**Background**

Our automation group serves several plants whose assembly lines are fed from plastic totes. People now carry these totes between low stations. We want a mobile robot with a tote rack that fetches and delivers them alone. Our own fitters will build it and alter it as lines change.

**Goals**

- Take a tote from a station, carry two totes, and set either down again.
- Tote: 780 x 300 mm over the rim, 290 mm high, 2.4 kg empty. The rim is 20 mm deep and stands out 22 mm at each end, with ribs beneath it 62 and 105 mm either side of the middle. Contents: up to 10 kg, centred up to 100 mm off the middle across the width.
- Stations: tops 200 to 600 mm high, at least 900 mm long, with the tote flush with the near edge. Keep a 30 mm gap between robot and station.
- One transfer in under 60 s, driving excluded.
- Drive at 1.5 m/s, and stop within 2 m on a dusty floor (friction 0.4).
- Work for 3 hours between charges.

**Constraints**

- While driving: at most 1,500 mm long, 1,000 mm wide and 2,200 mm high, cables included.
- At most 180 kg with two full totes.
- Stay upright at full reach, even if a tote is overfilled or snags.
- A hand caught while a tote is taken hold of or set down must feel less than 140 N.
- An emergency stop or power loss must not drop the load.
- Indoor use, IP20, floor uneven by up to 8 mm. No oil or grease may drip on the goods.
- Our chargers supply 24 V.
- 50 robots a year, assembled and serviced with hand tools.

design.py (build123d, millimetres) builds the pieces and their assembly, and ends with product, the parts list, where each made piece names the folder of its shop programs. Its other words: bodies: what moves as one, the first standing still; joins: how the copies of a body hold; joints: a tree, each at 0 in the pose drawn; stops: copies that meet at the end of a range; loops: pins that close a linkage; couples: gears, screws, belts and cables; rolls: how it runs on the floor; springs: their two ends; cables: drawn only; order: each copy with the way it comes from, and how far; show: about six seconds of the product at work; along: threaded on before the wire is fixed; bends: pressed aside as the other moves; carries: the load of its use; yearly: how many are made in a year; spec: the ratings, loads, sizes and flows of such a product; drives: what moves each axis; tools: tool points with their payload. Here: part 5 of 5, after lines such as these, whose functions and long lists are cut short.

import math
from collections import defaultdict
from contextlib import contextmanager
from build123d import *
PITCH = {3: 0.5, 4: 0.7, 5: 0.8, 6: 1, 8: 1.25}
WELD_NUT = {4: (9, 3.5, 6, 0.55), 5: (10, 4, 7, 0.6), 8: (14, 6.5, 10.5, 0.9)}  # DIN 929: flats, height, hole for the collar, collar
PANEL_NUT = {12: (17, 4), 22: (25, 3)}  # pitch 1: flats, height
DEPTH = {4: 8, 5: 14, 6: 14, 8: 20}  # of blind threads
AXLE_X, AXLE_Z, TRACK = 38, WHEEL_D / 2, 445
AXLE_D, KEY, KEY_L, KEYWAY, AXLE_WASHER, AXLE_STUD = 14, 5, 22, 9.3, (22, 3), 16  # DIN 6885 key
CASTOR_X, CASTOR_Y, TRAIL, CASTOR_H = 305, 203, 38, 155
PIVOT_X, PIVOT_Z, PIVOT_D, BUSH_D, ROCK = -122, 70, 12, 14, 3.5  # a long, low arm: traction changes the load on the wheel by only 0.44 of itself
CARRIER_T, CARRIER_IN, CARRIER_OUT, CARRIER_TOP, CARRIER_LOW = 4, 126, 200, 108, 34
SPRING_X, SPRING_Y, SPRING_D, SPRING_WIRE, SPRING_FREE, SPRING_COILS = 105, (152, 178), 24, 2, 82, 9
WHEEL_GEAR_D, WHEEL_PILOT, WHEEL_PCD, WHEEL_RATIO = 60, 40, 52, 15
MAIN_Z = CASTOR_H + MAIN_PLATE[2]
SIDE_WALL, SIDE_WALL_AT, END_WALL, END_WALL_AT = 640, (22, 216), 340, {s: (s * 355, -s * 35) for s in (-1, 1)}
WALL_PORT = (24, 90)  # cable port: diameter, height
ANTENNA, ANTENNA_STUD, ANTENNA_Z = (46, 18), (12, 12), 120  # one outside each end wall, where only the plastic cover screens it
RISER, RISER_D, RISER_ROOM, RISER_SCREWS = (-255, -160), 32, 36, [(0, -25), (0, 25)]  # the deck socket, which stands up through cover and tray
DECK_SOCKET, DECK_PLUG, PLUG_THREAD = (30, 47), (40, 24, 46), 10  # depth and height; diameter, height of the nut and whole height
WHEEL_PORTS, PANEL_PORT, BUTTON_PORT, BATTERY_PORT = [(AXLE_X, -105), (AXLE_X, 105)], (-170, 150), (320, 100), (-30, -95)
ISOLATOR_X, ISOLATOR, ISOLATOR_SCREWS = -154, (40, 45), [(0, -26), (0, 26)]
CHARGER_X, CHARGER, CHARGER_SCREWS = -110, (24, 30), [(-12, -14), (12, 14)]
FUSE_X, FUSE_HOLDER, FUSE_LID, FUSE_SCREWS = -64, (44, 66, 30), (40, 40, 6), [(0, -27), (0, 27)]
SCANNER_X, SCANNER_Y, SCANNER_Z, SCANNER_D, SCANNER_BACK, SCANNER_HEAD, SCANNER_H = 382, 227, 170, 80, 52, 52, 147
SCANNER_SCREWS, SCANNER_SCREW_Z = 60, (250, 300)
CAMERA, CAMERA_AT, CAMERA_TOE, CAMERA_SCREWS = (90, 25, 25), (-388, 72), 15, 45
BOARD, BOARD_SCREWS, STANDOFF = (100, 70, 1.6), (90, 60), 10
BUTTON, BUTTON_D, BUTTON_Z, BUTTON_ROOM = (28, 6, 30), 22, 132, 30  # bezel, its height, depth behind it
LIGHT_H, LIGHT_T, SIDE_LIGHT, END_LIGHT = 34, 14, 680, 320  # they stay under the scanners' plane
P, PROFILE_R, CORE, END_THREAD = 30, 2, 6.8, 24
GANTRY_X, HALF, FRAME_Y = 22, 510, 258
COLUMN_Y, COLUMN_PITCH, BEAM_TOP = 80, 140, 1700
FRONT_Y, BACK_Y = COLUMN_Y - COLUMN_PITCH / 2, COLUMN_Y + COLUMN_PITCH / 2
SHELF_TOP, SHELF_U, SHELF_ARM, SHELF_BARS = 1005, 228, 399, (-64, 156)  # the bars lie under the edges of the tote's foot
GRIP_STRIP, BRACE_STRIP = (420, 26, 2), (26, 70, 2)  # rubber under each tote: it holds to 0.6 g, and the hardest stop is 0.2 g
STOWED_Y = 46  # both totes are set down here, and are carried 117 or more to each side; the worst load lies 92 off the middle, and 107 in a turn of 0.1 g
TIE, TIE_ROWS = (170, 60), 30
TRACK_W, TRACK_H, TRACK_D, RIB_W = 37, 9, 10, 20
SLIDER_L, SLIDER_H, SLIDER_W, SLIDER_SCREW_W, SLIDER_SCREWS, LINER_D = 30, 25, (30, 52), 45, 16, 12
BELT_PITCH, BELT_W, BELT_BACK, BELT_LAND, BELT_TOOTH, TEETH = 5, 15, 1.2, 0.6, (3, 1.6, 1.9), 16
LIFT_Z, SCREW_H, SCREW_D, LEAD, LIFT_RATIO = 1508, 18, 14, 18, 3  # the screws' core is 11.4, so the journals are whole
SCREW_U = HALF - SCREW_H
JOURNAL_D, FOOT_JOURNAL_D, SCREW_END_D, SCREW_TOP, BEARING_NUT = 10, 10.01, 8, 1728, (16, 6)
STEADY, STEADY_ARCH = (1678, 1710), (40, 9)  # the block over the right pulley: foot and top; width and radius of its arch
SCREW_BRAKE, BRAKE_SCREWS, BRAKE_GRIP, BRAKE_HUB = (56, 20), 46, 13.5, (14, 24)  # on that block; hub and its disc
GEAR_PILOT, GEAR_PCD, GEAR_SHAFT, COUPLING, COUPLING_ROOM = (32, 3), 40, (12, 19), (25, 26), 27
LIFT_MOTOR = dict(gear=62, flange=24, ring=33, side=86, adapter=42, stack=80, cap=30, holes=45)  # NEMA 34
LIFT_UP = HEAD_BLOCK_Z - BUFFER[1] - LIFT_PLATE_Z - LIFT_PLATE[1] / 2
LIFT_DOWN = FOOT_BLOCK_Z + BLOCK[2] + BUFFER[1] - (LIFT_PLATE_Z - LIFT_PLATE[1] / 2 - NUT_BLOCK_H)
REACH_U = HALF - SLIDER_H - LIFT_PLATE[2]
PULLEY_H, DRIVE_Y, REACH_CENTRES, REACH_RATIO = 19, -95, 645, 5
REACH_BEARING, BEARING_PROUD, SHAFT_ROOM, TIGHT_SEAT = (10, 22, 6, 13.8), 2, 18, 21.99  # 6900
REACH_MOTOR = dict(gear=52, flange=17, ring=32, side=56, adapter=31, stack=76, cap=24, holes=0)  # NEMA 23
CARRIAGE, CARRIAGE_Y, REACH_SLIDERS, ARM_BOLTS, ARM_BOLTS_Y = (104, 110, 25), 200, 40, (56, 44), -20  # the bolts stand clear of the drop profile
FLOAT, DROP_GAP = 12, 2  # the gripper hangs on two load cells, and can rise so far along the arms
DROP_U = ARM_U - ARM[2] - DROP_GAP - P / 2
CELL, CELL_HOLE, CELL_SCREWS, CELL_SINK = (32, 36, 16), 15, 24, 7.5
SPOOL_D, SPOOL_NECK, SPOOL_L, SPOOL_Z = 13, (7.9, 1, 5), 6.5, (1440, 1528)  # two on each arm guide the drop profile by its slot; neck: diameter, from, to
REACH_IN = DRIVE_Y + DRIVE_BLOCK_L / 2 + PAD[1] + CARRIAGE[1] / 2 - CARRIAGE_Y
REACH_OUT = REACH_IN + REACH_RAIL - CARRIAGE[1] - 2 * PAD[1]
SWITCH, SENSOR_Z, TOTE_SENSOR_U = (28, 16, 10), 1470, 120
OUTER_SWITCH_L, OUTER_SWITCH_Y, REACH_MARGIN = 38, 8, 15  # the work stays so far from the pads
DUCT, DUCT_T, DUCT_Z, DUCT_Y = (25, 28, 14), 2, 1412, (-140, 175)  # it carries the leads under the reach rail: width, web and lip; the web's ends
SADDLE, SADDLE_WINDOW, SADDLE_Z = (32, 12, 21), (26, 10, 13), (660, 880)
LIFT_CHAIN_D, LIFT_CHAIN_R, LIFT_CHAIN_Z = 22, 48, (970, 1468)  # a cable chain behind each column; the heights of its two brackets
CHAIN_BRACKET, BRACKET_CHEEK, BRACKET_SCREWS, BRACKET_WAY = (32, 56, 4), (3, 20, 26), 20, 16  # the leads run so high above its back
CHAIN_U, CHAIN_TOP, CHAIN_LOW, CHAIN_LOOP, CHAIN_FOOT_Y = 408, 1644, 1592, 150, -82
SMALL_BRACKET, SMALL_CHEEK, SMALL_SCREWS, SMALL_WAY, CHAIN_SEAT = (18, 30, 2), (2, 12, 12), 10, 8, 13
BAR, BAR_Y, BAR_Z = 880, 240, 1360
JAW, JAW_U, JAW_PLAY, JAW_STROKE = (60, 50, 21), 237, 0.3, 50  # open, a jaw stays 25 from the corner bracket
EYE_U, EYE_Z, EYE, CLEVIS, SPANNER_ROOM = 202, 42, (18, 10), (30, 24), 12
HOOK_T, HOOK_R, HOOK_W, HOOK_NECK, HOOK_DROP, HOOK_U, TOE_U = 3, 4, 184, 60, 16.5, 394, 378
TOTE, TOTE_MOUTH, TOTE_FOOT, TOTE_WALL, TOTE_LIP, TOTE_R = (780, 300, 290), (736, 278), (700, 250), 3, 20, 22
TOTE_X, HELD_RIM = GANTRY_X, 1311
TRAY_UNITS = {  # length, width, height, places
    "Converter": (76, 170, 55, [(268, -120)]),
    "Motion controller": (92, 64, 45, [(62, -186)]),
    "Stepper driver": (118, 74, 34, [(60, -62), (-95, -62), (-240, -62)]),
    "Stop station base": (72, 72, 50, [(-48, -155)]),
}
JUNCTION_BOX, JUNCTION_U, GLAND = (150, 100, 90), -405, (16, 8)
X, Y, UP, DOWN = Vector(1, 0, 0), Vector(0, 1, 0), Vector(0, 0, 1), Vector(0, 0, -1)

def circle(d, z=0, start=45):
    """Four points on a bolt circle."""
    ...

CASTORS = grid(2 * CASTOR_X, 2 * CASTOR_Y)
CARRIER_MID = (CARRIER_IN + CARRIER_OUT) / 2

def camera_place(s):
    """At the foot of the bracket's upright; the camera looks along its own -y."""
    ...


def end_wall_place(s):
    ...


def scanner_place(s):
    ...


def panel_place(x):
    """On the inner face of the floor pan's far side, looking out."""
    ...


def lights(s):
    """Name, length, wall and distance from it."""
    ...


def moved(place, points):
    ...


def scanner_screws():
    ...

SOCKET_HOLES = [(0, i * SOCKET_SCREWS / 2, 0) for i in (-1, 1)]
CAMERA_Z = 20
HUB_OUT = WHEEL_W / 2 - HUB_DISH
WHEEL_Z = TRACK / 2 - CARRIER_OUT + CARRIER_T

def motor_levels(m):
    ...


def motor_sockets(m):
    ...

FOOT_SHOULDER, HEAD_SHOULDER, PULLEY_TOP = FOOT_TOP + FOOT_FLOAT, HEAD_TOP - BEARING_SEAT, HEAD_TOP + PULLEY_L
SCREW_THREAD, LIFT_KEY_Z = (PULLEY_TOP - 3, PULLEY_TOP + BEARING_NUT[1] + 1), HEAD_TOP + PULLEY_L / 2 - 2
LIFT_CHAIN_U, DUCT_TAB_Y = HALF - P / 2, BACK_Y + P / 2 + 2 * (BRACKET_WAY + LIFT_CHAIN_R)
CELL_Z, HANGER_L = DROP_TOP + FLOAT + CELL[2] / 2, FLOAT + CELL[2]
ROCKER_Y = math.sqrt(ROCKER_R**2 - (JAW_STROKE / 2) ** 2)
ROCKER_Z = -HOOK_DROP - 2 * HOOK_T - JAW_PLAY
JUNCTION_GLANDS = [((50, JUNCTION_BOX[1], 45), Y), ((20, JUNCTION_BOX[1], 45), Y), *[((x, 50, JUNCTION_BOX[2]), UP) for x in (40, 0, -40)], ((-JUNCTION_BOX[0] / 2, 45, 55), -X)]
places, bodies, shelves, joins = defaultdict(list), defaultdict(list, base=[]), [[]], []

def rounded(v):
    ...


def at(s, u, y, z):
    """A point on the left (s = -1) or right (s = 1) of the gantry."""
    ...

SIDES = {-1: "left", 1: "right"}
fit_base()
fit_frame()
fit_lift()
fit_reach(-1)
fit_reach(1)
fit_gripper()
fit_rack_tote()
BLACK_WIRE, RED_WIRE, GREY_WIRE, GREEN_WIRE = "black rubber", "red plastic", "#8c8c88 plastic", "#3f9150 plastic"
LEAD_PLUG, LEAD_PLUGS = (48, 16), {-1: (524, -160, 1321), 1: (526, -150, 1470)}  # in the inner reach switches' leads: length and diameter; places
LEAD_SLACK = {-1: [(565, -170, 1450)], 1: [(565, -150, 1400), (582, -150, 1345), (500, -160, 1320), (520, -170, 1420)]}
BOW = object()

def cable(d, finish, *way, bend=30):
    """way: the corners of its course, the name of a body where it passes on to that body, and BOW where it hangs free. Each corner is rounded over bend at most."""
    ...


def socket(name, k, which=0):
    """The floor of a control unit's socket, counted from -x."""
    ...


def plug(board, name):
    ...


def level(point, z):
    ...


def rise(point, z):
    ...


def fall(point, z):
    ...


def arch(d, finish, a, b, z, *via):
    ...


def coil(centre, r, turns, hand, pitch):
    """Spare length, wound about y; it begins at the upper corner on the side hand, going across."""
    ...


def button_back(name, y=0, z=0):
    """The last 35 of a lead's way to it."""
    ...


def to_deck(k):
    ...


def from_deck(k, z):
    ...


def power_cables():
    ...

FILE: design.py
def signal_cables():
    runs = [
        arch(4, GREY_WIRE, plug("Power board", "light data"), socket("Computer", 1), 282),
        arch(4, GREY_WIRE, socket("Computer", 2), socket("Wheel controller", 9), 276),
        arch(3, GREY_WIRE, socket("Computer", 3), socket("Inertial sensor", 0), 287),
        arch(5, GREEN_WIRE, socket("Computer", 6), socket("Router", 3), 282),
        *[arch(4, GREY_WIRE, socket("Safety controller", 1 + k), socket("Contactor", 4, k), 310 + 5 * k) for k in range(2)],
        arch(3, GREY_WIRE, socket("Safety controller", 3), socket("Precharge relay", 2), 320),
        arch(5, GREEN_WIRE, socket("Safety controller", 6), socket("Router", 4), 292),
        arch(5, GREY_WIRE, socket("Safety controller", 7), socket("Wheel controller", 8), 298),
        cable(6, GREEN_WIRE, *rise(socket("Router", 5), 312), *to_deck(1)),
        cable(6, GREY_WIRE, *rise(socket("Safety controller", 10), 334), *to_deck(3)),
    ]
    for k, (name, d) in enumerate((("Reset button", 4), ("Brake release", 6))):
        port, (near, end) = Vector(BUTTON_PORT) + X * (9 * k - 5), button_back(name, 0, -4 * k)
        runs.append(cable(d, GREY_WIRE, end, near - X * 12 * (1 - k), level(port, end.Z), level(port, 306), *fall(socket("Safety controller", 11 + k), 306), bend=20))
    for k, (s, side) in enumerate(SIDES.items()):
        back, inward = moved(scanner_place(s), [(0, SCANNER_BACK, sum(SCANNER_SCREW_Z) / 2 - SCANNER_Z)])[0], Vector(-s, -s, 0)
        for way, finish, far, end in ((UP, BLACK_WIRE, 40, socket("Safety controller", 4 + k)), (DOWN, GREEN_WIRE, 48, socket("Router", 1 + k))):
            runs.append(cable(6, finish, back + way * 5, *rise(back + way * 5 + inward * far, 286 + far), *fall(end, 286 + far)))
        stud = Vector(*END_WALL_AT[s], MAIN_Z + ANTENNA_Z) - s * X * ANTENNA_STUD[1]
        runs.append(cable(3, BLACK_WIRE, stud, *rise(stud - s * X * 20, 339), *fall(socket("Router", 6 + k), 339)))
        for (name, _, wall, off), length, end in zip(lights(s), (SIDE_WALL, END_WALL), (-s, s)):
            lead = [(-off, LIGHT_H / 2), (-6, LIGHT_H / 2)] if off > LIGHT_T else [(-6, LIGHT_H)]
            *outside, inside = moved(wall, [(-end * (length / 2 - 70), y, z) for y, z in (*lead, (-6, WALL_PORT[1]), (16, WALL_PORT[1]))])
            runs.append(cable(3, BLACK_WIRE, *outside, *rise(inside, 290), *fall(plug("Power board", f"{side} {name.lower()}"), 290), bend=10.5))
        top = moved(camera_place(s), [(0, -CAMERA[1] / 2, CAMERA_Z + CAMERA[2] / 2)])[0]
        port = moved(end_wall_place(-1), [(-s * (END_WALL / 2 - 70), 0, WALL_PORT[1] + 5)])[0]
        runs.append(cable(3.5, GREY_WIRE, *rise(top, 216), level(port, 216) - X * 28, port - X * 28, *rise(port + X * 30, 316), *fall(socket("Computer", 4 + k), 316), bend=14))
        brake = Vector(AXLE_X, s * 42, AXLE_Z + 28)
        runs.append(cable(4, BLACK_WIRE, *button_back("Brake release", 3 * s - 3, 4 - 4 * k)[::-1], (300, s * 42, 138), (AXLE_X + 60, s * 42, 138), f"{side} rocker", *fall(brake, 128)))
        for start, high, d, y, r, x in ((socket("Wheel controller", 3 + 2 * k), 215, 6, 62, 31, -7), (socket("Wheel controller", 4 + 2 * k), 227, 4, 22, 22, 1)):
            port, end = Vector(WHEEL_PORTS[k]) + X * x, Vector(AXLE_X, s * y, AXLE_Z + r)
            runs.append(cable(d, BLACK_WIRE, *rise(start, high), level(port, high), level(port, 128), f"{side} rocker", *fall(end, 128)))
    return runs


def gland(k, out):
    point, way = JUNCTION_GLANDS[k]
    point = places["Junction box"][0].position + Vector(point) + way * GLAND[1]
    return [point, point + way * out]


def tray_cables():
    stops = [place.position + UP * 30 for place in places["Stop station base"]]
    half = TRAY_UNITS["Stop station base"][0] / 2
    runs = [
        cable(9, BLACK_WIRE, *from_deck(1, 472), (-275, -98, 466), *gland(0, 52)[::-1]),
        cable(6, BLACK_WIRE, *from_deck(0, 470), (-300, -180, 560), (-420, -280, 550), (-420, -280, 362), (-505, -278, 362), *gland(5, 40)[::-1], bend=45),
        cable(6, GREEN_WIRE, *from_deck(2, 455), (-160, -205, 442), *coil((-133, -196, 497), 48, 2, 1, 9)[3:], (-90, -214, 430), (-20, -214, 470), *fall(socket("Motion controller", 0), 470), bend=48),
        cable(5, GREY_WIRE, *from_deck(3, 455), (-150, -140, 440), stops[0] - X * (half + 25), stops[0] - X * half),
        cable(5, BLACK_WIRE, *gland(4, 30), (-400, -120, 520), (-290, -60, 450), *fall(socket("Stepper driver", 7, 2), 440)),
        cable(5, GREY_WIRE, stops[0] + Vector(30, half), (-18, -60, 414), (-18, 60, 414), stops[1] - Y * half),
        cable(9, BLACK_WIRE, *gland(1, 42), (-250, -108, 456), (110, -104, 456), (200, -80, 456), *fall(socket("Converter", 0), 460)),
        cable(6, GREY_WIRE, *gland(2, 85), (-465, -270, 575), (-462, -278, 440), (-296, -280, 362), (-140, -278, 445), (-60, -250, 520), *fall(socket("Motion controller", 1), 500), bend=70),
        cable(6, BLACK_WIRE, *gland(3, 45), (-412, -300, 520), (-405, -302, 335), (-293, -304, 272), (-200, -300, 345), (-175, -290, 560), *fall(plug("Grip board", "supply"), 560), bend=70),
        cable(5, GREEN_WIRE, *rise(socket("Motion controller", 2), 452), (-10, -105, 452), (-100, -105, 452), (-110, -170, 550), (-180, -180, 540), *fall(plug("Grip board", "control"), 470), bend=45),
        cable(5, GREEN_WIRE, *rise(socket("Motion controller", 3), 460), (60, -226, 425), (-70, -222, 425), (-150, -222, 560), (-185, -150, 560), (-170, -110, 450), *fall(socket("Stepper driver", 1, 2), 450), bend=60),
        cable(5, GREEN_WIRE, *rise(socket("Converter", 4), 460), (280, -200, 452), (200, -222, 445), (80, -224, 412), (-20, -240, 425), (-120, -240, 520), (-170, -140, 530), (-120, -90, 468), *fall(socket("Motion controller", 5), 484), bend=60),
    ]
    for k in range(3):
        runs.append(arch(6, BLACK_WIRE, socket("Converter", 1 + k), socket("Stepper driver", 6, k), 462, (socket("Converter", 1 + k).X - 30, -75 + 7 * k), (150, -75 + 7 * k)))
    for k in range(2):
        runs.append(arch(5, GREEN_WIRE, socket("Stepper driver", 5, k + 1), socket("Stepper driver", 1, k), 438))
        runs.append(arch(5, BLACK_WIRE, socket("Stepper driver", 8, k + 1), socket("Stepper driver", 7, k), 446, (socket("Stepper driver", 3, k).X, -46)))
    return runs


def motor_plug(kind, which, k, out):
    size = LIFT_MOTOR if kind == "Lift" else REACH_MOTOR
    point = moved(places[f"{kind} motor cap"][which], motor_sockets(size))[k]
    return [point - Y * out, point]


LANES = {-1: (-8.5, -4, 1, 7.5), 1: (-7, -1, 6.5)}  # of the leads in each lift chain, outward
DUCT_LANES = [(-7, 0), (-1, 0), (6.5, 0), (5, 6.5)]  # of the same leads in the duct: outward, up
BACK_WAY, ROUND_COLUMN = BACK_Y + P / 2 + SADDLE_WINDOW[2], (HALF + 4, 790)  # where leads run up behind a column; where one crosses its outer face, tied to both uprights
DUCT_U, DUCT_WAY = REACH_U - DUCT[0] / 2, DUCT_Z + 7


def lift_chain(s, off=0):
    fixed, moving = (at(s, LIFT_CHAIN_U + off, y, z + CHAIN_BRACKET[1] / 2) for y, z in zip((BACK_Y + P / 2 + BRACKET_WAY, DUCT_TAB_Y - BRACKET_WAY), LIFT_CHAIN_Z))
    return [fixed, fixed + UP * 10, BOW, "lift", moving + UP * 10, moving]


def up_column(s, lane, z, end=DUCT_Y[0] - 20):
    """From this height up the back of a column, through its chain, and along the duct past its front end."""
    off, (out, up) = LANES[s][lane], DUCT_LANES[lane]
    _, *bow, moving = lift_chain(s, off)
    column_back = [at(s, LIFT_CHAIN_U + off, BACK_WAY, z), at(s, LIFT_CHAIN_U + off, BACK_WAY, SADDLE_Z[1] + 20), bow[0] + DOWN * 70]
    in_duct = [level(moving, DUCT_WAY + up), *[at(s, DUCT_U + out, y, DUCT_WAY + up) for y in (255 - out, end)]]
    return [*column_back, *bow, *in_duct]


def behind_column(s, start, lane):
    """From the tray under the rack to the back of a column, and on to the lift."""
    z = 448 - 8 * lane
    return [*rise(start, z), at(s, 330, BACK_WAY, z), at(s, 400, BACK_WAY, z + 24), *up_column(s, lane, z + 74)]


def round_column(s, lane, end):
    """Across the outer face of a column and round to its back, and on to the lift. No slack hangs from the lift into the scanners' plane."""
    u, z = ROUND_COLUMN
    return [at(s, u, FRONT_Y, z), at(s, u, BACK_Y - P, z), at(s, u + 2, BACK_WAY, z), *up_column(s, lane, z + 70, end)]


def chain(s, off=0):
    top, low = (at(s, CHAIN_U + off, y + SMALL_BRACKET[1] / 2, z) for y, z in ((COLUMN_Y, CHAIN_TOP), (CHAIN_FOOT_Y, CHAIN_LOW)))
    return [top, top + Y * CHAIN_LOOP, "reach", level(top + Y * CHAIN_LOOP, CHAIN_LOW), low]


def through_chain(s, lane):
    """Up the drive block, round the gearbox, under the gusset, through the chain, and down the inner face of the arm."""
    off = 4.5 * lane - 2
    u, (_, *loop, _) = CHAIN_U + off, chain(s, off)
    return [at(s, 448 + off, -136, 1480), at(s, 448 + off, -136, 1612), at(s, u + 6, -118, 1612), at(s, u, 10, 1612), at(s, u, 40, CHAIN_TOP), *loop, at(s, u, CHAIN_FOOT_Y - 45, CHAIN_LOW), at(s, u, CHAIN_FOOT_Y - 45, 1500)]

def gantry_cables():
    lift, left, right = (lambda k, which=which: socket("Stepper driver", k, which) for which in (2, 1, 0))
    switch, outer, (sensor,), (tote,) = ([moved(place, [(-10, 0, SWITCH[2] / 2)])[0] for place in places[name]] for name in ("Limit switch", "Outer switch", "Station sensor", "Tote sensor"))
    beam, bar = at(1, 0, BACK_Y - P / 2 + 5, BEAM_TOP - P / 2), Vector(0, BAR_Y + P / 2 - 6, BAR_Z)  # two leads lie in slots
    brake, cells = at(1, SCREW_U - SCREW_BRAKE[0] / 2, COLUMN_Y, STEADY[1] + SCREW_BRAKE[1] / 2), [at(s, DROP_U, BAR_Y - CELL[1] / 2, CELL_Z) for s in SIDES]
    lift_cap = places["Lift motor cap"][0].position + Vector(0, LIFT_MOTOR["side"] / 2 + 1, motor_levels(LIFT_MOTOR)[4] - 12)
    band = Vector(GANTRY_X - 11, BAR_Y, BAR_Z + EYE_Z + 18)
    round_drop = [at(1, DROP_U - P, BAR_Y - P, sensor.Z + 35), at(1, DROP_U - P, sensor.Y, sensor.Z + 35), *fall(sensor, sensor.Z + 35)]
    runs = [
        cable(7, BLACK_WIRE, *rise(lift(2), 445), (-420, -70, 445), (-540, -70, 450), (-545, -25, 900), (-538, -25, 1220), (-502, -25, 1500), (-500, -20, 1860), *motor_plug("Lift", 0, 0, 45), bend=90),
        cable(6, BLACK_WIRE, *rise(lift(3), 455), (-420, -62, 455), (-533, -62, 455), (-526, -28, 930), (-490, -28, 1290), (-472, -28, 1700), (-465, -18, 1860), *motor_plug("Lift", 0, 1, 40), bend=90),
        cable(3.5, BLACK_WIRE, *rise(lift(0), 432), (-450, -80, 432), (-515, -88, 432), (-516, -80, 515), switch[0] - X * 35, switch[0]),
        cable(3.5, BLACK_WIRE, *rise(lift(4), 466), (-400, -55, 466), (-505, -55, 466), (-500, -15, 700), switch[1] - X * 17, switch[1]),
        cable(4, BLACK_WIRE, brake, brake - X * 50, beam + Vector(400, -18, 0), beam + X * 370, beam - X * 370, beam - Vector(410, 18, 0), at(-1, 428, 122, 1718), *fall(lift_cap + Y * 25, 1722), lift_cap, bend=20),
        cable(7, BLACK_WIRE, *rise(left(2), 448), (-330, -88, 448), (-540, -130, 465), (-504, FRONT_Y, 690), *round_column(-1, 3, -185), (-522, -185, 1426), *coil((-468, -185, 1496), 54, 3.25, -1, -10)[:-1], (-500, -165, 1590), *motor_plug("Reach", 0, 0, 36), bend=60),
        cable(6, GREY_WIRE, *behind_column(-1, left(3), 2), (-435, -145, 1560), *motor_plug("Reach", 0, 1, 28)),
        cable(7, BLACK_WIRE, *behind_column(1, right(2), 2), (510, -175, 1424), (558, -175, 1440), *coil((508, -170, 1515), 50, 1.75, 1, 9), (520, -185, 1600), *motor_plug("Reach", 1, 1, 34), bend=50),
        cable(6, GREY_WIRE, *behind_column(1, right(3), 1), (480, -150, 1618), (352, -182, 1618), (352, -185, 1535), (402, -188, 1535), (402, -190, 1640), (455, -175, 1690), *motor_plug("Reach", 1, 0, 30)),
        cable(5, BLACK_WIRE, *behind_column(-1, plug("Grip board", "motor"), 0), *through_chain(-1, 0), at(-1, CHAIN_U, 100, 1440), at(-1, CHAIN_U, 200, 1430), "gripper", at(-1, 325, 205, 1358), at(-1, 215, 205, 1360), "left jaw", at(-1, 165, 208, 1412), at(-1, 60, 230, 1442), *fall(band, 1442)),
        cable(3, BLACK_WIRE, *behind_column(-1, socket("Motion controller", 6), 1), *through_chain(-1, 1), at(-1, CHAIN_U, 130, 1500), cells[0] - Y * 40, cells[0]),
        cable(5, BLACK_WIRE, *behind_column(1, socket("Motion controller", 4), 0), *through_chain(1, 0), at(1, CHAIN_U, 130, 1480), "gripper", *round_drop),
        cable(3, BLACK_WIRE, "reach", cells[1], cells[1] - Y * 40, "gripper", *[p + Vector(4, 0, 5) for p in round_drop[:-1]], sensor + X * 4),
        cable(3.5, BLACK_WIRE, "gripper", *rise(tote, 1392), tote + Vector(30, 0, 22), level(tote + X * 55, BAR_Z), bar - X * 10, bar + X * 375, bar + Vector(375, 40, 0), bar + Vector(375, 40, 80), sensor + Vector(-4, 30, 25), *fall(sensor + Vector(-4, 3), sensor.Z + 25), bend=15),
    ]
    for k, s in enumerate(SIDES):
        cap = places["Reach motor cap"][k].position + Vector(0, REACH_MOTOR["side"] / 2 + 1, motor_levels(REACH_MOTOR)[4] - 12)
        rail_back = [at(s, 490, outer[k].Y + 16, outer[k].Z), at(s, 490, 520, LIFT_Z), at(s, REACH_U + 2, 490, LIFT_Z), at(s, REACH_U + 2, 350, LIFT_Z), at(s, REACH_U + 6, 325, 1485), at(s, REACH_U + 6, 325, DUCT_WAY + 8)]
        in_duct = [at(s, DUCT_U, y, DUCT_WAY + 8) for y in (310, DUCT_Y[0] + 5)]
        runs.append(cable(3.5, BLACK_WIRE, "lift", outer[k], outer[k] + Y * 16, *rail_back, *in_duct, at(s, DUCT_U, -135, 1600), at(s, 500, -110, 1640), *fall(cap + s * X * 45 - Y * 29 + UP * 6, 1700), cap + s * X * 29 - Y * 29 + UP * 6, bend=12))
        out, (u, y, z), slack = s * X, LEAD_PLUGS[s], LEAD_SLACK[s]
        ends = [at(s, u + i * LEAD_PLUG[0] / 2, y, z) for i in (-1, 1)]
        way = [*rise(switch[2 + k], 1625), at(s, 495, -53, 1625), at(s, 495, -175, 1590), ends[0] - out * 15, ends[1] + out * 15, *[at(s, *p) for p in slack], at(s, 500, -140, 1560)]
        runs.append(cable(3, BLACK_WIRE, "lift", *way, cap + out * 44 - Y * 29 + DOWN * 60, cap + out * 44 - Y * 29, cap + out * 29 - Y * 29, bend=15))
        runs.append(cable(LEAD_PLUG[1], GREY_WIRE, "lift", *ends))  # the plug in that lead, drawn as one strand
        runs.append(cable(10, "black plastic", "lift", *chain(s), bend=31))  # the cable chains, bought chains of links each drawn as one strand
        runs.append(cable(LIFT_CHAIN_D, "black plastic", *lift_chain(s)))
    return runs


# Rails
#   Battery 24 V 40 Ah -> its socket -> main fuse 80 A -> isolator -> two contactors in series -> fuse block: drive rail, 24 V, with 30 A to each wheel's channel and 20 A to the junction box.
#   The precharge relay, with a lead to each side of the second contactor, puts 10 ohm across it for half a second before it closes, so no contact or fuse meets an empty capacitor.
#   Live side of the first contactor -> fuse block, 10 A -> power board -> logic rail, 24 V 8 A: computer, router, safety controller with scanners, wheel brakes and contactor coils, wheel controller, lights, junction box.
#   The fuse block's fuses are electronic and reset with the isolator, and the power board's reset by themselves. The other three are changed in the service window.
#   Every return goes to the fuse block's negative bus, and from there to the battery. Charging socket -> 15 A fuse -> battery, and back from its minus pole. Battery -> 2 A fuse -> brake release, ahead of the isolator.
#   All that goes to the gantry passes the deck plug: drive rail, logic rail, torque-off pair, stop loop and Ethernet.
#   Junction box, drive rail -> converter -> stepper rail, 48 V 8 A: the three stepper drivers' power stages; and -> grip board, 2 A.
#   Junction box, logic rail -> motion controller, and from driver to driver: 24 V for their logic, encoders, switches and sensors, and for both lift brakes. No stop takes it away, so no position is lost.
# Drivers and inputs
#   Wheel motors (10 A rated, 25 A for a second) and encoders: wheel controller, which passes the encoders' signals on to the safety controller. Wheel brakes (0.5 A each): safety controller, through the brake release.
#   Lift motor (6 A) with its brake, absolute encoder and two limit switches: driver 3, by the leads that hang down the left column.
#   The right screw's brake (0.3 A) and encoder: driver 3 too, along the beam and through the lift motor's cap. Where the two screws differ by 1 mm, less than one jumped tooth, both brakes close.
#   Left and right reach motor (4 A) and absolute encoder, with the inner and the outer switch plugged into the motor's cap: drivers 2 and 1, through each side's lift chain.
#   The drivers limit the lift to 1100 N and each reach, which could push 260 N, to 68 N. They stop once the lift has raised with over 600 N, or a reach has met its limit, so an overfilled or snagged tote doesn't tip the robot.
#   Load cells: motion controller, through each side's chains. Lowering ends within 6 mm once they lose 25 N, or a lead of theirs breaks; that also tells that a tote stands.
#   Meanwhile the tote leaves the toes, or the empty gripper rises by up to 12, so a hand under them meets their weight alone: 122 N or 40 N, 85 N with the spools' friction.
#   Grip actuator and its potentiometer: grip board, through the left chains, and from there to the motion controller. The board limits it to 0.45 A both ways, 120 N at a jaw, and a blocked jaw is backed off.
#   Station sensor and tote sensor: motion controller, through the right chains. The lift starts only with the jaws at an end of their stroke, read from a steady 5 V.
#   Scanners: trip signals and field choice, safety controller; scans, router, Ethernet. Computer, safety controller and motion controller: router, Ethernet. Both antennas: router.
#   Cameras and inertial sensor: computer, USB. Battery's charge and temperature: computer, CAN. The motion controller reaches the drivers by a bus.
# Stop loop
#   Two channels through both stop stations to the safety controller. A stop or a scanner opens both contactors, whose mirror contacts it checks, and the torque-off inputs of all drivers.
#   The safety controller cuts the wheel brakes itself, and driver 3's torque-off cuts both lift brakes. After a stop button, only the reset button at the rear starts the robot again.
#   The wheels' speed chooses the scanners' field: 2 m ahead at 1.5 m/s, 0.4 m under 0.3 m/s (the limit in reverse), and at rest one that leaves out the station and the tote. The gantry has torque only at rest.
#   On a dusty floor (friction 0.4) the two wheels brake 167 kg at 0.87 m/s2: 1.29 m of skid, 0.3 m of response, 0.1 m for the scanner and 0.11 m of overhang are 1.80 m. Turns are held to 0.1 g.
#   The brake release at the rear latches. Turned, it feeds the wheel brakes from the battery, or from a charger if that is flat, and its third contact keeps the contactors open. So does the charging socket's pilot contact.
cables = power_cables() + signal_cables() + tray_cables() + gantry_cables()


def made(folder, material, finish="aluminium"):
    return {"folder": folder, "material": material, "finish": finish}


def bought(name, material, finish, grams, **more):
    return {"bought": name, "material": material, "finish": finish, "grams": grams, **more}


def tapped(d, depth, points, way):
    return [{"male": False, "d": d, "pitch": PITCH[d], "from": rounded(p), "to": rounded(Vector(p) + way * depth)} for p in points]


def fine(d, pitch, z0, z1, male=False):
    return [{"male": male, "d": d, "pitch": pitch, "from": [0, 0, z0], "to": [0, 0, z1]}]


def joint(name, kind, on, point, axis, **more):
    return {"name": name, "type": kind, "on": on, "moves": more.pop("moves", name), "at": rounded(point), "axis": rounded(axis), **more}


STEEL_SHEET, SHEET, BAR_STOCK, EXTRUSION = "mild steel S235", "aluminium 5052-H32", "aluminium 6061-T6", "aluminium 6063-T6"
BLACK, BLACK_PAINT, DARK_PAINT, BLUE = "black plastic", "black paint", "#3c3c3a paint", "#2d5a96 paint"
YELLOW, TOTE_YELLOW, GREEN_LIGHT = "#e6c619 plastic", "#e3c40e plastic", "#3cffb4 plastic"
HARD_ANODISED, BLACK_ANODISED = "#7d7870 anodised aluminium", "black anodised aluminium"
CASTOR = "swivel castor, top plate 100 x 85, 125 x 32 polyurethane with thread guards, 150 kg"
WHEEL_DRIVE = "brushless motor 24 V 200 W 0.55 N m with planetary gearbox 15:1, power-off brake and encoder"
LIFT_DRIVE = "NEMA 34 stepper 4.5 N m with planetary gearbox 3:1, spring-applied brake 24 V and multi-turn absolute encoder"
REACH_DRIVE = "NEMA 23 stepper 1.9 N m with planetary gearbox 5:1 and multi-turn absolute encoder"
RIGHT_BRAKE = "flat spring-applied brake 24 V 7 W, 1.3 N m, with encoder, bore 8 with flat"
ACTUATOR = "in-line linear actuator 24 V 1.5 A, 200 N, 15 mm/s, stroke 100, self-locking lead screw, end switches and potentiometer"
LEAD_SCREW = "lead screw 14 x 18, core 11.4, stainless, ends machined, with flanged dry polymer nut"
SLIDER = "pillow block for round track 10, with dry polymer liner"
SCANNER = "safety laser scanner 270 degrees, 24 V 8 W, switched protective fields to 3 m, scan data by Ethernet"
STOP = "emergency stop station 72 x 72, 40 mm head, 2 NC"  # its head is drawn released, without its stroke
TENSION_ROLLER = "belt tension roller 32 x 17 on an eccentric axle"
ISOLATOR_SWITCH = "rotary battery isolator switch 100 A with detents, for a panel"
RELEASE_SWITCH = "panel selector switch 22, two latching positions with detents, 2 changeover and 1 NC"
DRAWER_CONNECTOR = "blind-mate drawer connector, 2 poles 100 A and 4 signal poles, keyed, self-aligning"
BELT_FEED = TEETH * BELT_PITCH

joints = [
    joint("lift", "slide", "base", at(1, 0, COLUMN_Y, LIFT_Z), UP, range=[LIFT_DOWN, LIFT_UP], after={"reach": REACH_OUT}),  # the tote passes the shelf and the base only with the reach out
    joint("reach", "slide", "lift", at(1, 0, CARRIAGE_Y, LIFT_Z), Y, range=[REACH_IN, REACH_OUT]),
    joint("float", "slide", "reach", at(1, 0, BAR_Y, sum(SPOOL_Z) / 2), UP, moves="gripper", range=[0, FLOAT]),  # its weight keeps it down
    joint("left jaw", "slide", "gripper", at(-1, JAW_U, BAR_Y, BAR_Z), -X, range=[0, JAW_STROKE]),
    joint("grip", "slide", "left jaw", at(1, JAW_U, BAR_Y, BAR_Z), X, moves="right jaw", range=[0, 2 * JAW_STROKE]),
    joint("rocker", "hinge", "gripper", at(1, 0, BAR_Y, BAR_Z + ROCKER_Z), UP),
    joint("tote", "slide", "gripper", (TOTE_X, BAR_Y, HELD_RIM), Y, range=[0, TOTE[1]], loose=True, after={"grip": 2 * JAW_STROKE}),
    joint("tensioner", "hinge", "base", places["Tensioner roller"][0].position, UP),
    joint("isolator", "hinge", "base", panel_place(ISOLATOR_X).position, Y, range=[0, 90], holds_by=["Isolator-1", "Isolator knob-1"]),
    joint("brake release", "hinge", "base", places["Brake release"][0].position, X, range=[0, 90], holds_by=["Brake release-1", "Release knob-1"]),
    joint("lift rotor", "hinge", "base", at(-1, SCREW_U, COLUMN_Y, BEAM_TOP + 170), UP),
]
couples, drives, springs, stops = [], [], [], []
for k, (x, y, _) in enumerate(CASTORS, 1):
    joints += [joint(f"castor {k}", "hinge", "base", (x, y, CASTOR_H - 10), UP), joint(f"castor wheel {k}", "hinge", f"castor {k}", (x + TRAIL, y, AXLE_Z), Y)]
for k, (s, side) in enumerate(SIDES.items(), 1):
    pulley = at(s, REACH_U - PULLEY_H, DRIVE_Y, LIFT_Z)
    joints += [
        joint(f"{side} rocker", "hinge", "base", (PIVOT_X, s * CARRIER_MID, PIVOT_Z), Y, range=[-ROCK, ROCK]),  # it droops only over a dip in the floor
        joint(f"{side} wheel", "hinge", f"{side} rocker", (AXLE_X, s * TRACK / 2, AXLE_Z), Y),
        joint(f"{side} wheel rotor", "hinge", f"{side} rocker", (AXLE_X, s * 100, AXLE_Z), Y),
        joint(f"{side} screw", "hinge", "base", at(s, SCREW_U, COLUMN_Y, HEAD_SHOULDER), UP),
        joint(f"{side} pulley", "hinge", "lift", pulley, UP),
        joint(f"{side} idler", "hinge", "lift", pulley + Y * REACH_CENTRES, UP),
        joint(f"{side} reach rotor", "hinge", "lift", pulley + UP * 200, UP),
    ]
    couples += [
        {"follows": f"{side} wheel rotor", "drive": f"{side} wheel", "ratio": WHEEL_RATIO, "between": [f"Wheel rotor-{k}", f"Wheel axle-{k}"], "unit": True},
        {"follows": f"{side} pulley", "drive": "reach", "ratio": -s * 360 / BELT_FEED, "between": [f"Reach pulley-{2 * k - 1}", f"Belt clamp-{2 * k}"], "belt": f"Reach belt-{k}"},
        {"follows": f"{side} idler", "drive": f"{side} pulley", "ratio": 1, "between": [f"Reach pulley-{2 * k}", f"Reach pulley-{2 * k - 1}"], "belt": f"Reach belt-{k}"},
        {"follows": f"{side} reach rotor", "drive": f"{side} pulley", "ratio": REACH_RATIO, "between": [f"Reach rotor-{k}", f"Reach gear output-{k}"], "unit": True},
    ]
    drives.append({"joint": "reach", "by": [f"Reach stator-{k}", f"Reach rotor-{k}"], "rated": 200, "peak": 260, "speed": 150})
    drives.append({"joint": f"{side} wheel", "by": [f"Wheel stator-{k}", f"Wheel rotor-{k}"], "rated": 7, "peak": 18, "speed": 1375, "brake": True})
    for i, y in enumerate(SPRING_Y):
        springs.append({"copy": f"Wheel spring-{2 * k - 1 + i}", "from": [f"{side} rocker", [SPRING_X, s * y, CARRIER_TOP]], "to": ["base", [SPRING_X, s * y, CASTOR_H]]})
    stops += [{"joint": f"{side} rocker", "at": -ROCK, "between": [f"{side.title()} carrier-1", f"Spring guide-{2 * k}"]}, {"joint": f"{side} rocker", "at": ROCK, "between": [f"{side.title()} carrier-1", f"Lock nut M8-{3 * k - 1}"]}]
couples += [
    {"follows": "left screw", "drive": "lift", "ratio": -360 / LEAD, "between": ["Lead screw-1", "Lead nut-1"], "unit": True},
    {"follows": "right screw", "drive": "left screw", "ratio": 1, "between": ["Lift pulley-2", "Lift pulley-1"], "belt": "Lift belt-1"},
    {"follows": "lift rotor", "drive": "left screw", "ratio": LIFT_RATIO, "between": ["Lift rotor-1", "Lift gear output-1"], "unit": True},
]
# At full reach, 10 kg in the tote ask 522 N of the lift: 314 of weight, 192 of slider friction, 16 to speed up; lying 114 off the middle, 550 N.
# They ask 49 N of each reach drive, and 66 N if they lie so far off. Half the lift's weight turns the right screw back with 0.45 N m at most.
drives += [
    {"joint": "lift", "by": ["Lift stator-1", "Lift rotor-1"], "rated": 600, "peak": 1100, "speed": 100, "brake": True},
    {"joint": "grip", "by": ["Actuator tube-1", "Actuator rod-1"], "rated": 200, "peak": 300, "speed": 15},
]
stops += [
    {"joint": "lift", "at": LIFT_DOWN, "between": ["Nut block-1", "Buffer-1"]},
    {"joint": "lift", "at": LIFT_UP, "between": ["Lift plate-1", "Buffer-2"]},
    {"joint": "reach", "at": REACH_IN, "between": ["Reach carriage-1", "Stop pad-1"]},
    {"joint": "reach", "at": REACH_OUT, "between": ["Reach carriage-1", "Stop pad-2"]},
    {"joint": "float", "at": 0, "between": ["Hanger sleeve-1", "Load cell-1"]},
    {"joint": "float", "at": FLOAT, "between": ["Drop profile-1", "Load cell-1"]},
]

product = {
    "name": "Mobile tote carrier",
    "yearly": 50,
    "pieces": {
        "Main plate": made("main_plate", STEEL_SHEET, BLACK_PAINT),
        "Floor pan": made("floor_pan", STEEL_SHEET, BLACK_PAINT),
        "Side wall": made("side_wall", STEEL_SHEET, BLACK_PAINT),
        "End wall": made("end_wall", STEEL_SHEET, BLACK_PAINT),
        "Scanner plate": made("scanner_plate", STEEL_SHEET, BLACK_PAINT),
        "Scanner guard": made("scanner_guard", STEEL_SHEET, BLACK_PAINT),
        "Ballast": made("ballast", STEEL_SHEET, BLACK_PAINT),
        "Deck plate": made("deck_plate", SHEET),
        "Deck post": made("deck_post", BAR_STOCK),
        "Deck spacer": made("deck_spacer", BAR_STOCK),
        "Battery strap": made("battery_strap", STEEL_SHEET, BLACK_PAINT),
        "Battery door": made("battery_door", SHEET),
        "Camera bracket": made("camera_bracket", STEEL_SHEET, BLACK_PAINT),
        "Top cover": made("top_cover", "ABS", YELLOW),
        "Side skirt": made("side_skirt", "ABS", BLACK),
        "Service skirt": made("service_skirt", "ABS", BLACK),
        "End skirt": made("end_skirt", "ABS", BLACK),
        "Front skirt": made("front_skirt", "ABS", BLACK),
        "Skirt strip": made("skirt_strip", SHEET),
        "Left carrier": made("left_carrier", STEEL_SHEET, "zinc steel"),
        "Right carrier": made("right_carrier", STEEL_SHEET, "zinc steel"),
        "Pivot block": made("pivot_block", BAR_STOCK),
        "Pivot pin": made("pivot_pin", "stainless steel 303", "stainless steel"),
        "Wheel spring": made("wheel_spring", "spring steel", "blackened steel"),
        "Spring guide": made("spring_guide", "stainless steel 303", "stainless steel"),
        "Wheel hub": made("wheel_hub", BAR_STOCK),
        "Wheel tread": made("wheel_tread", "TPU", "#303030 plastic"),
        "Axle washer": made("axle_washer", "stainless steel 304", "stainless steel"),
        "Power board": made("power_board", "FR4", "green plastic"),
        "Grip board": made("grip_board", "FR4", "green plastic"),
        "Deck rail": made("deck_rail", EXTRUSION),
        "Frame rail": made("frame_rail", EXTRUSION),
        "Side rail": made("side_rail", EXTRUSION),
        "Upright": made("upright", EXTRUSION),
        "Beam rail": made("beam_rail", EXTRUSION),
        "Rack rail": made("rack_rail", EXTRUSION),
        "Rack link": made("rack_link", EXTRUSION),
        "Brace": made("brace", EXTRUSION),
        "Shelf post": made("shelf_post", EXTRUSION),
        "Shelf arm": made("shelf_arm", EXTRUSION),
        "Shelf bar": made("shelf_bar", EXTRUSION),
        "Corner cube": made("corner_cube", BAR_STOCK),
        "Gusset": made("gusset", SHEET),
        "Tie plate": made("tie_plate", SHEET),
        "Foot plate": made("foot_plate", SHEET, DARK_PAINT),
        "Left head plate": made("left_head_plate", SHEET, DARK_PAINT),
        "Right head plate": made("right_head_plate", SHEET, DARK_PAINT),
        "Control tray": made("control_tray", SHEET),
        "Stop plate": made("stop_plate", SHEET),
        "Board lid": made("board_lid", "ABS", BLACK),
        "Lift rail": made("lift_rail", EXTRUSION, HARD_ANODISED),
        "Bearing block": made("bearing_block", BAR_STOCK),
        "Steady block": made("steady_block", BAR_STOCK),
        "Retainer": made("retainer", "stainless steel 304", "stainless steel"),
        "Lift plate": made("lift_plate", BAR_STOCK),
        "Nut block": made("nut_block", BAR_STOCK),
        "Left duct": made("left_duct", SHEET),
        "Right duct": made("right_duct", SHEET),
        "Motor bridge": made("motor_bridge", BAR_STOCK),
        "Coupling housing": made("coupling_housing", BAR_STOCK),
        "Reach rail": made("reach_rail", EXTRUSION, HARD_ANODISED),
        "Drive block": made("drive_block", BAR_STOCK, BLACK_ANODISED),
        "Idler block": made("idler_block", BAR_STOCK),
        "Coupling block": made("coupling_block", BAR_STOCK, BLACK_ANODISED),
        "End cover": made("end_cover", SHEET),
        "End cap": made("end_cap", "PA12", BLACK),
        "Drive shaft": made("drive_shaft", "stainless steel 303", "stainless steel"),
        "Idler shaft": made("idler_shaft", "stainless steel 303", "stainless steel"),
        "Reach carriage": made("reach_carriage", BAR_STOCK),
        "Belt clamp": made("belt_clamp", BAR_STOCK),
        "Arm plate": made("arm_plate", SHEET),
        "Chain post": made("chain_post", "PA12", BLACK),
        "Chain foot": made("chain_foot", "PA12", BLACK),
        "Guide spool": made("guide_spool", "brass C360", "brass"),
        "Hanger sleeve": made("hanger_sleeve", "brass C360", "brass"),
        "Drop profile": made("drop_profile", EXTRUSION),
        "Gripper bar": made("gripper_bar", EXTRUSION),
        "Jaw": made("jaw", "PA12", "#38342f plastic"),
        "Glider": made("glider", "PA12", BLACK),
        "Hook": made("hook", "stainless steel 304", "stainless steel"),
        "Rocker": made("rocker", "stainless steel 304", "stainless steel"),
        "Rocker sleeve": made("rocker_sleeve", "brass C360", "brass"),
        "Tote": bought("stack-nest tote 780 x 300 x 290", "PP", TOTE_YELLOW, 2400, prop=True),
        "Bumper": bought("self-adhesive bumper strip 34 x 5, by the metre", "rubber EPDM", "black rubber", 560),
        "Deck socket": bought("circular panel socket M32, 2 poles 40 A and 18 poles 5 A, keyed", "PA6", BLACK, 80, threads=tapped(4, 8, [(*p, 0) for p in RISER_SCREWS], DOWN) + fine(RISER_D, 1.5, DECK_SOCKET[1] - PLUG_THREAD, DECK_SOCKET[1], True)),
        "Deck plug": bought("circular cable plug M32, 2 poles 40 A and 18 poles 5 A, keyed", "PA6", BLACK, 60, threads=fine(RISER_D, 1.5, -PLUG_THREAD, 0)),
        "Reset button": bought("panel push button 22, 1 NO, with white lamp 24 V", "PC", "white plastic", 25, threads=fine(BUTTON_D, 1, -12, 0, True)),
        "Brake release": bought(RELEASE_SWITCH, "PA6", BLACK, 35, threads=fine(BUTTON_D, 1, -12, 0, True)),
        "Release knob": bought(RELEASE_SWITCH, "PA6", BLACK, 4),
        "Antenna": bought("low dome antenna 2.4 and 5 GHz, stud M12 x 1", "ABS", BLACK, 40, threads=fine(ANTENNA_STUD[0], 1, -ANTENNA_STUD[1], 0, True)),
        "Panel nut M12": bought("panel nut M12 x 1", "brass", "brass", 4, threads=fine(12, 1, 0, PANEL_NUT[12][1])),
        "Panel nut M22": bought("panel nut M22 x 1", "brass", "brass", 4, threads=fine(22, 1, 0, PANEL_NUT[22][1])),
        "Grip strip": bought("self-adhesive anti-slip rubber strip 26 x 2, 420 long", "rubber EPDM", "#9a9a96 rubber", 26),
        "Brace strip": bought("self-adhesive anti-slip rubber strip 26 x 2, 70 long", "rubber EPDM", "#9a9a96 rubber", 4),
        "Bar cap": bought("end cap for profile 30, with ribbed peg", "PA6", BLACK, 3),
        "Plate grommet": bought("rubber grommet, hole 32, bore 24, panel 4", "rubber EPDM", "black rubber", 5),
        "Wall grommet": bought("rubber grommet, hole 24, bore 16, panel 3", "rubber EPDM", "black rubber", 3),
        "Cable saddle": bought("cable saddle for profile 30, window 26 x 10", "PA6", BLACK, 6),
        "Chain bracket": bought("end bracket with tie comb for cable chain 26 x 15 inside, radius 48", "PA6", BLACK, 10),
        "Small chain bracket": bought("end bracket with tie comb for cable chain 14 x 7 inside, links that open, radius 26", "PA6", BLACK, 2),
        "Battery pad": bought("self-adhesive foam strip 36 x 6, 120 long", "foam rubber", "black rubber", 4),
        "Isolator": bought(ISOLATOR_SWITCH, "PA6", BLACK, 130, threads=tapped(4, 7, [(*p, 0) for p in ISOLATOR_SCREWS], DOWN)),
        "Isolator knob": bought(ISOLATOR_SWITCH, "PA6", "red plastic", 8),
        "Charging socket": bought("keyed charging socket 24 V 20 A, two shrouded poles and a pilot contact, for a panel", "PA6", BLACK, 25, threads=tapped(3, 7, [(*p, 0) for p in CHARGER_SCREWS], DOWN)),
        "Weld nut M4": bought("hexagon weld nut DIN 929 M4", "mild steel S235", BLACK_PAINT, 1.2, threads=fine(4, PITCH[4], -WELD_NUT[4][3], WELD_NUT[4][1])),
        "Weld nut M5": bought("hexagon weld nut DIN 929 M5", "mild steel S235", BLACK_PAINT, 1.7, threads=fine(5, PITCH[5], -WELD_NUT[5][3], WELD_NUT[5][1])),
        "Weld nut M8": bought("hexagon weld nut DIN 929 M8", "mild steel S235", BLACK_PAINT, 5.3, threads=fine(8, PITCH[8], -WELD_NUT[8][3], WELD_NUT[8][1])),
        "Castor plate": bought(CASTOR, "steel", "zinc steel", 300),
        "Castor fork": bought(CASTOR, "steel", "zinc steel", 420),
        "Castor wheel": bought(CASTOR, "PA6", "#85878a plastic", 360),
        "Wheel gearbox": bought(WHEEL_DRIVE, "steel", "steel", 750, threads=tapped(5, 10, circle(WHEEL_PCD), DOWN)),
        "Wheel axle": bought(WHEEL_DRIVE, "steel", "steel", 420, threads=[{**thread, "male": True} for thread in tapped(8, AXLE_STUD, [(0, 0, WHEEL_Z + HUB_OUT - 1)], UP)]),
        "Wheel stator": bought(WHEEL_DRIVE, "steel", BLACK_PAINT, 900),
        "Wheel rotor": bought(WHEEL_DRIVE, "steel", "steel", 450),
        "Wheel brake": bought(WHEEL_DRIVE, "steel", "zinc steel", 330),
        "Wheel encoder": bought(WHEEL_DRIVE, "PA6", BLACK, 40),
        "Axle key": bought("parallel key DIN 6885 A 5 x 5 x 22", "steel C45", "steel", 4),
        "Pivot bush": bought("flanged plain bush 12 x 14 x 5, flange 20, plastic", "acetal (POM)", "#e6e0c8 plastic", 0.6),
        "Battery": bought("slide-in lithium battery pack 24 V 40 Ah, 60 A, 100 A for 10 s, with protection circuit, thermistor and CAN", "ABS", "#2c3340 plastic", 10000),
        "Battery socket": bought(DRAWER_CONNECTOR, "PA6", BLACK, 50, threads=tapped(4, DEPTH[4], SOCKET_HOLES, -X)),
        "Battery contact": bought(DRAWER_CONNECTOR, "brass", "brass", 18),
        "Scanner head": bought(SCANNER, "PC", BLACK, 300),
        "Scanner body": bought(SCANNER, "aluminium", BLACK_PAINT, 900, threads=tapped(5, 9, [(x, SCANNER_BACK, z + MAIN_Z - SCANNER_Z) for x, z in scanner_screws()], -Y)),
        "Camera": bought("stereo depth camera, USB, 87 degrees, 5 V 3 W", "aluminium", "aluminium", 75, threads=tapped(3, 6, [(i * CAMERA_SCREWS / 2, 0, 0) for i in (-1, 1)], -Y)),
        "Side light": bought("RGB LED light bar 680 with opal diffuser, 24 V 9 W", "PC", GREEN_LIGHT, 260),
        "End light": bought("RGB LED light bar 320 with opal diffuser, 24 V 5 W", "PC", GREEN_LIGHT, 110),
        "Wheel controller": bought("two-channel brushless motor controller 24 V 2 x 30 A with logic supply, safe torque off and encoder outputs", "aluminium", "aluminium", 450),
        "Computer": bought("fanless computer 24 V 40 W", "aluminium", DARK_PAINT, 900),
        "Router": bought("wireless router 24 V 6 W, five Ethernet ports, two antenna sockets", "ABS", "white plastic", 250),
        "Safety controller": bought("modular safety controller 24 V 10 W, two channels, with speed monitor, Ethernet, and outputs for contactors, brakes and torque off", "PC", YELLOW, 900),
        "Inertial sensor": bought("inertial sensor module, USB, 5 V", "ABS", BLACK, 25),
        "Contactor": bought("DC safety contactor 24 V 100 A with mirror contact, coil 10 W", "PA6", "grey plastic", 350),
        "Precharge relay": bought("precharge relay 24 V 10 A with resistor 10 ohm 25 W", "PA6", "grey plastic", 60),
        "Main fuse": bought("panel fuse holder with a lid, and fuses 80 A, 15 A and 2 A", "PA6", BLACK, 90, threads=tapped(4, 7, [(*p, 0) for p in FUSE_SCREWS], DOWN)),
        "Fuse block": bought("electronic fuse block 24 V, two groups and a negative bus, resettable, 30 A, 30 A, 20 A and 10 A", "PC", BLACK, 220),
        "Converter": bought("DC-DC converter 24 V to 48 V 8 A", "aluminium", BLUE, 1300),
        "Motion controller": bought("motion controller, Ethernet, three axes and I/O, 24 V 5 W", "ABS", BLUE, 250),
        "Stepper driver": bought("closed-loop stepper driver 48 V 7 A with 24 V logic supply, brake output and safe torque off", "aluminium", DARK_PAINT, 320),
        "Stop station base": bought(STOP, "ABS", BLACK, 110),
        "Stop station lid": bought(STOP, "ABS", "#f0d84a plastic", 50),
        "Stop station head": bought(STOP, "PA6", "red plastic", 28),
        "Junction box": bought("junction box 150 x 100 x 90 with terminals and fuses", "ABS", "#8d8f90 plastic", 600, threads=tapped(6, 10, [(TIE[0] / 2 - HALF - JUNCTION_U + i * RIB_W, 0, TIE_ROWS / 2) for i in (-1, 1)], Y)),
        "Limit switch": bought("inductive switch 28 x 16 x 10, 24 V, range 4 mm on all metals", "PBT", BLACK, 15),
        "Station sensor": bought("photoelectric distance sensor 28 x 16 x 10, 24 V", "PBT", BLACK, 15),
        "Tote sensor": bought("photoelectric distance sensor 28 x 16 x 10, 24 V", "PBT", BLACK, 15),
        "Load cell": bought("through-hole load cell 300 N, safe to 1000 N, side mounted, 24 V, output 4 to 20 mA", "aluminium", "aluminium", 42),
        "Outer switch": bought("inductive switch 38 x 16 x 10, 24 V, range 4 mm on all metals, face underneath", "PBT", BLACK, 18),
        "Switch spacer": bought("spacer sleeve 6.4 x 12 x 8", "aluminium", "aluminium", 1.8),
        "Corner bracket": bought("die-cast corner bracket 45 x 45 for profile 30, slot 8", "aluminium", "aluminium", 36),
        "Slider": bought(SLIDER, "zinc", "zinc steel", 60, threads=tapped(5, 10, [(SLIDER_SCREW_W, SLIDER_H, i * SLIDER_SCREWS / 2) for i in (-1, 1)], -Y)),
        "Slider liner": bought(SLIDER, "acetal (POM)", "#3a3a3a plastic", 1),
        "Lead screw": bought(LEAD_SCREW, "stainless steel 304", "stainless steel", 1300, threads=fine(JOURNAL_D, 1, *SCREW_THREAD, True)),
        "Lead nut": bought(LEAD_SCREW, "acetal (POM)", "#e6d98a plastic", 12),
        "Bearing nut": bought("bearing lock nut M10 x 1, 16 x 6, with locking screw", "steel", "blackened steel", 7, threads=fine(JOURNAL_D, 1, 0, BEARING_NUT[1])),
        "Screw brake": bought(RIGHT_BRAKE, "steel", "zinc steel", 260),
        "Screw brake hub": bought(RIGHT_BRAKE, "steel", "steel", 18),
        "Bearing 6000 outer ring": {"bought": "BEARING 6000"},
        "Bearing 6000 inner ring": {"bought": "BEARING 6000"},
        "Bearing 6900 outer ring": {"bought": "BEARING 6900"},
        "Bearing 6900 inner ring": {"bought": "BEARING 6900"},
        "Bearing 698 outer ring": {"bought": "BEARING 698"},
        "Bearing 698 inner ring": {"bought": "BEARING 698"},
        "Buffer": bought("rubber buffer 16 x 15, stud M6", "rubber", "black rubber", 8, threads=fine(6, 1, -10, 0, True)),
        "Stop pad": {"bought": "FOOT 10x3"},
        "Lift pulley": bought("timing pulley HTD 5M, 16 teeth, 15 mm belt, steel, bore 10 with keyway 3", "steel", "blackened steel", 55),
        "Hub key": bought("parallel key DIN 6885 A 3 x 3 x 16", "steel C45", "steel", 1.1),
        "Tensioner axle": bought(TENSION_ROLLER, "steel", "zinc steel", 110),
        "Tensioner roller": bought(TENSION_ROLLER, "acetal (POM)", BLACK, 4),
        "Flush screw M4x10": {"bought": "ISO10642 M4x10"},
        "Reach pulley": bought("timing pulley HTD 5M, 16 teeth, 15 mm belt, no hub, bore 10 with keyway 3", "aluminium 6061", "aluminium", 18, threads=tapped(4, 5, [(0, -REACH_BEARING[0] / 2, 0)], -Y)),
        "Lift belt": bought("timing belt round-tooth 5 mm, 15 wide, endless, 2050 long, 410 teeth", "rubber", "black rubber", 105),
        "Reach belt": bought("timing belt round-tooth 5 mm, 15 wide, open, 1360 long", "rubber", "black rubber", 70),
        "Lift coupling": bought("jaw-type clamp coupling 25 x 34, bores 8 with flat and 12, 12 N m", "aluminium", "aluminium", 38),
        "Reach coupling": bought("jaw-type clamp coupling 25 x 26, bores 10 with flat and 12, 12 N m", "aluminium", "aluminium", 28),
        "Lift gear flange": bought(LIFT_DRIVE, "aluminium", "aluminium", 260, threads=tapped(5, 11, circle(GEAR_PCD), UP)),
        "Lift gear ring": bought(LIFT_DRIVE, "steel", "blackened steel", 480),
        "Lift gear output": bought(LIFT_DRIVE, "steel", "steel", 270),
        "Lift adapter": bought(LIFT_DRIVE, "aluminium", "aluminium", 450),
        "Lift stator": bought(LIFT_DRIVE, "steel", BLACK_PAINT, 1700),
        "Lift rotor": bought(LIFT_DRIVE, "steel", "steel", 650),
        "Lift motor cap": bought(LIFT_DRIVE, "aluminium", DARK_PAINT, 600),
        "Reach gear flange": bought(REACH_DRIVE, "aluminium", "aluminium", 120, threads=tapped(5, 11, circle(GEAR_PCD, start=0), UP)),
        "Reach gear ring": bought(REACH_DRIVE, "steel", "blackened steel", 240),
        "Reach gear output": bought(REACH_DRIVE, "steel", "steel", 220),
        "Reach adapter": bought(REACH_DRIVE, "aluminium", "aluminium", 150),
        "Reach stator": bought(REACH_DRIVE, "steel", "#2b3238 paint", 750),
        "Reach rotor": bought(REACH_DRIVE, "steel", "steel", 300),
        "Reach motor cap": bought(REACH_DRIVE, "aluminium", "#2b3238 paint", 120),
        "Actuator motor": bought(ACTUATOR, "aluminium", "#c9c7c2 paint", 300),
        "Actuator band": bought(ACTUATOR, "PA6", BLACK, 80),
        "Actuator tube": bought(ACTUATOR, "aluminium", "aluminium", 260),
        "Actuator rod": bought(ACTUATOR, "stainless steel 304", "stainless steel", 90),
        "Rocker pin": {"bought": "ISO2338 4x8"},
        "E-clip": {"bought": "DIN6799 8"},
        "Standoff": bought("hexagon standoff M3 x 10, male and female, brass", "brass", "brass", 2, threads=[{"male": True, "d": 3, "pitch": 0.5, "from": [0, 0, 0], "to": [0, 0, -6]}, *tapped(3, 7, [(0, 0, STANDOFF)], DOWN)]),
        "Hammer nut M6": bought("hammer nut with leaf spring for profile 30, slot 8, M6, steel", "mild steel", "zinc steel", 3.2, threads=tapped(6, 5.8, [(0, 0, 1.6)], DOWN)),
        "Hammer nut M5": bought("hammer nut for profile 20, slot 6, M5, steel", "mild steel", "zinc steel", 1.2, threads=tapped(5, 4.4, [(0, 0, 1.3)], DOWN)),
        "Lock nut M6": {"bought": "ISO7040 M6"},
        "Lock nut M8": {"bought": "ISO7040 M8"},
        "Tapping screw": {"bought": "TAPPING 3.5x13"},
        "Button screw M4x8": {"bought": "ISO7380 M4x8"},
        "Button screw M4x12": {"bought": "ISO7380 M4x12"},
        "Button screw M5x10": {"bought": "ISO7380 M5x10"},
        "Button screw M5x12": {"bought": "ISO7380 M5x12"},

        "Button screw M5x16": {"bought": "ISO7380 M5x16"},
        "Button screw M6x10": {"bought": "ISO7380 M6x10"},
        "Button screw M6x12": {"bought": "ISO7380 M6x12"},
        "Button screw M6x16": {"bought": "ISO7380 M6x16"},
        "Button screw M6x20": {"bought": "ISO7380 M6x20"},
        "Button screw M6x25": {"bought": "ISO7380 M6x25"},
        "Button screw M8x16": {"bought": "ISO7380 M8x16"},
        "Button screw M8x20": {"bought": "ISO7380 M8x20"},
        "Button screw M8x40": {"bought": "ISO7380 M8x40"},
        "Button screw M8x45": {"bought": "ISO7380 M8x45"},
        "Button screw M8x55": {"bought": "ISO7380 M8x55"},
        "Cap screw M3x6": {"bought": "ISO4762 M3x6"},
        "Cap screw M3x8": {"bought": "ISO4762 M3x8"},
        "Cap screw M4x6": {"bought": "ISO4762 M4x6"},
        "Cap screw M4x14": {"bought": "ISO4762 M4x14"},
        "Cap screw M4x16": {"bought": "ISO4762 M4x16"},
        "Cap screw M4x20": {"bought": "ISO4762 M4x20"},
        "Cap screw M4x25": {"bought": "ISO4762 M4x25"},
        "Cap screw M4x30": {"bought": "ISO4762 M4x30"},
        "Cap screw M5x12": {"bought": "ISO4762 M5x12"},
        "Cap screw M5x25": {"bought": "ISO4762 M5x25"},
        "Cap screw M5x30": {"bought": "ISO4762 M5x30"},
        "Cap screw M5x40": {"bought": "ISO4762 M5x40"},
        "Cap screw M5x60": {"bought": "ISO4762 M5x60"},
        "Cap screw M5x65": {"bought": "ISO4762 M5x65"},
        "Cap screw M5x85": {"bought": "ISO4762 M5x85"},
        "Cap screw M6x16": {"bought": "ISO4762 M6x16"},
        "Cap screw M6x35": {"bought": "ISO4762 M6x35"},
        "Cap screw M6x40": {"bought": "ISO4762 M6x40"},
        "Set screw M4x4": {"bought": "ISO4026 M4x4"},
        "Set screw M5x8": {"bought": "ISO4026 M5x8"},
    },
    "bodies": dict(bodies),
    "joins": joins,
    "joints": joints,
    "stops": stops,
    "loops": [{"between": [f"{side} jaw", "rocker"], "type": "slot", "at": rounded(at(-s, JAW_STROKE / 2, BAR_Y + s * ROCKER_Y, BAR_Z - HOOK_DROP - HOOK_T / 2)), "axis": [0, 0, 1], "along": [0, 1, 0]} for s, side in SIDES.items()],
    "couples": couples,
    "bends": [[f"Reach belt-{k}", f"Belt clamp-{2 * k - 1}"] for k in (1, 2)],
    "springs": springs,
    "drives": drives,
    "tools": [{"on": "Gripper bar-1", "at": [GANTRY_X, BAR_Y, HELD_RIM], "payload_kg": 10}],
    "carries": [{"on": ["Shelf bar-1", "Shelf bar-2"], "newtons": 125}, {"on": ["Rack rail-1", "Rack rail-2"], "newtons": 125}],
    "rolls": {"along": [-1, 0, 0], "wheels": [[f"{side} wheel", f"Wheel tread-{k}"] for k, side in enumerate(SIDES.values(), 1)] + [[f"castor wheel {k}", f"Castor wheel-{k}"] for k in range(1, 5)]},
    "cables": cables,
    "order": shelves[0],
    "show": [
        {"move": {"roll": 400}, "light": True, "seconds": 1},
        {"move": {"reach": REACH_OUT - REACH_MARGIN}, "seconds": 0.7},
        {"move": {"lift": -820}, "seconds": 1.2},
        {"move": {"grip": 2 * JAW_STROKE}, "seconds": 0.4},
        {"move": {"grip": 0}, "seconds": 0.4},
        {"move": {"lift": 0}, "seconds": 1.2},
        {"move": {"reach": STOWED_Y - BAR_Y}, "seconds": 0.9},
        {"move": {"lift": SHELF_TOP + GRIP_STRIP[2] + TOTE[2] - HELD_RIM}, "seconds": 0.3},
        {"move": {"grip": 2 * JAW_STROKE}, "seconds": 0.4},
    ],
    "spec": {"grams": 130000, "volts": 24, "ip": 20},  # the mass is an estimate: base 80 kg, gantry 44 kg, totes 6 kg
}
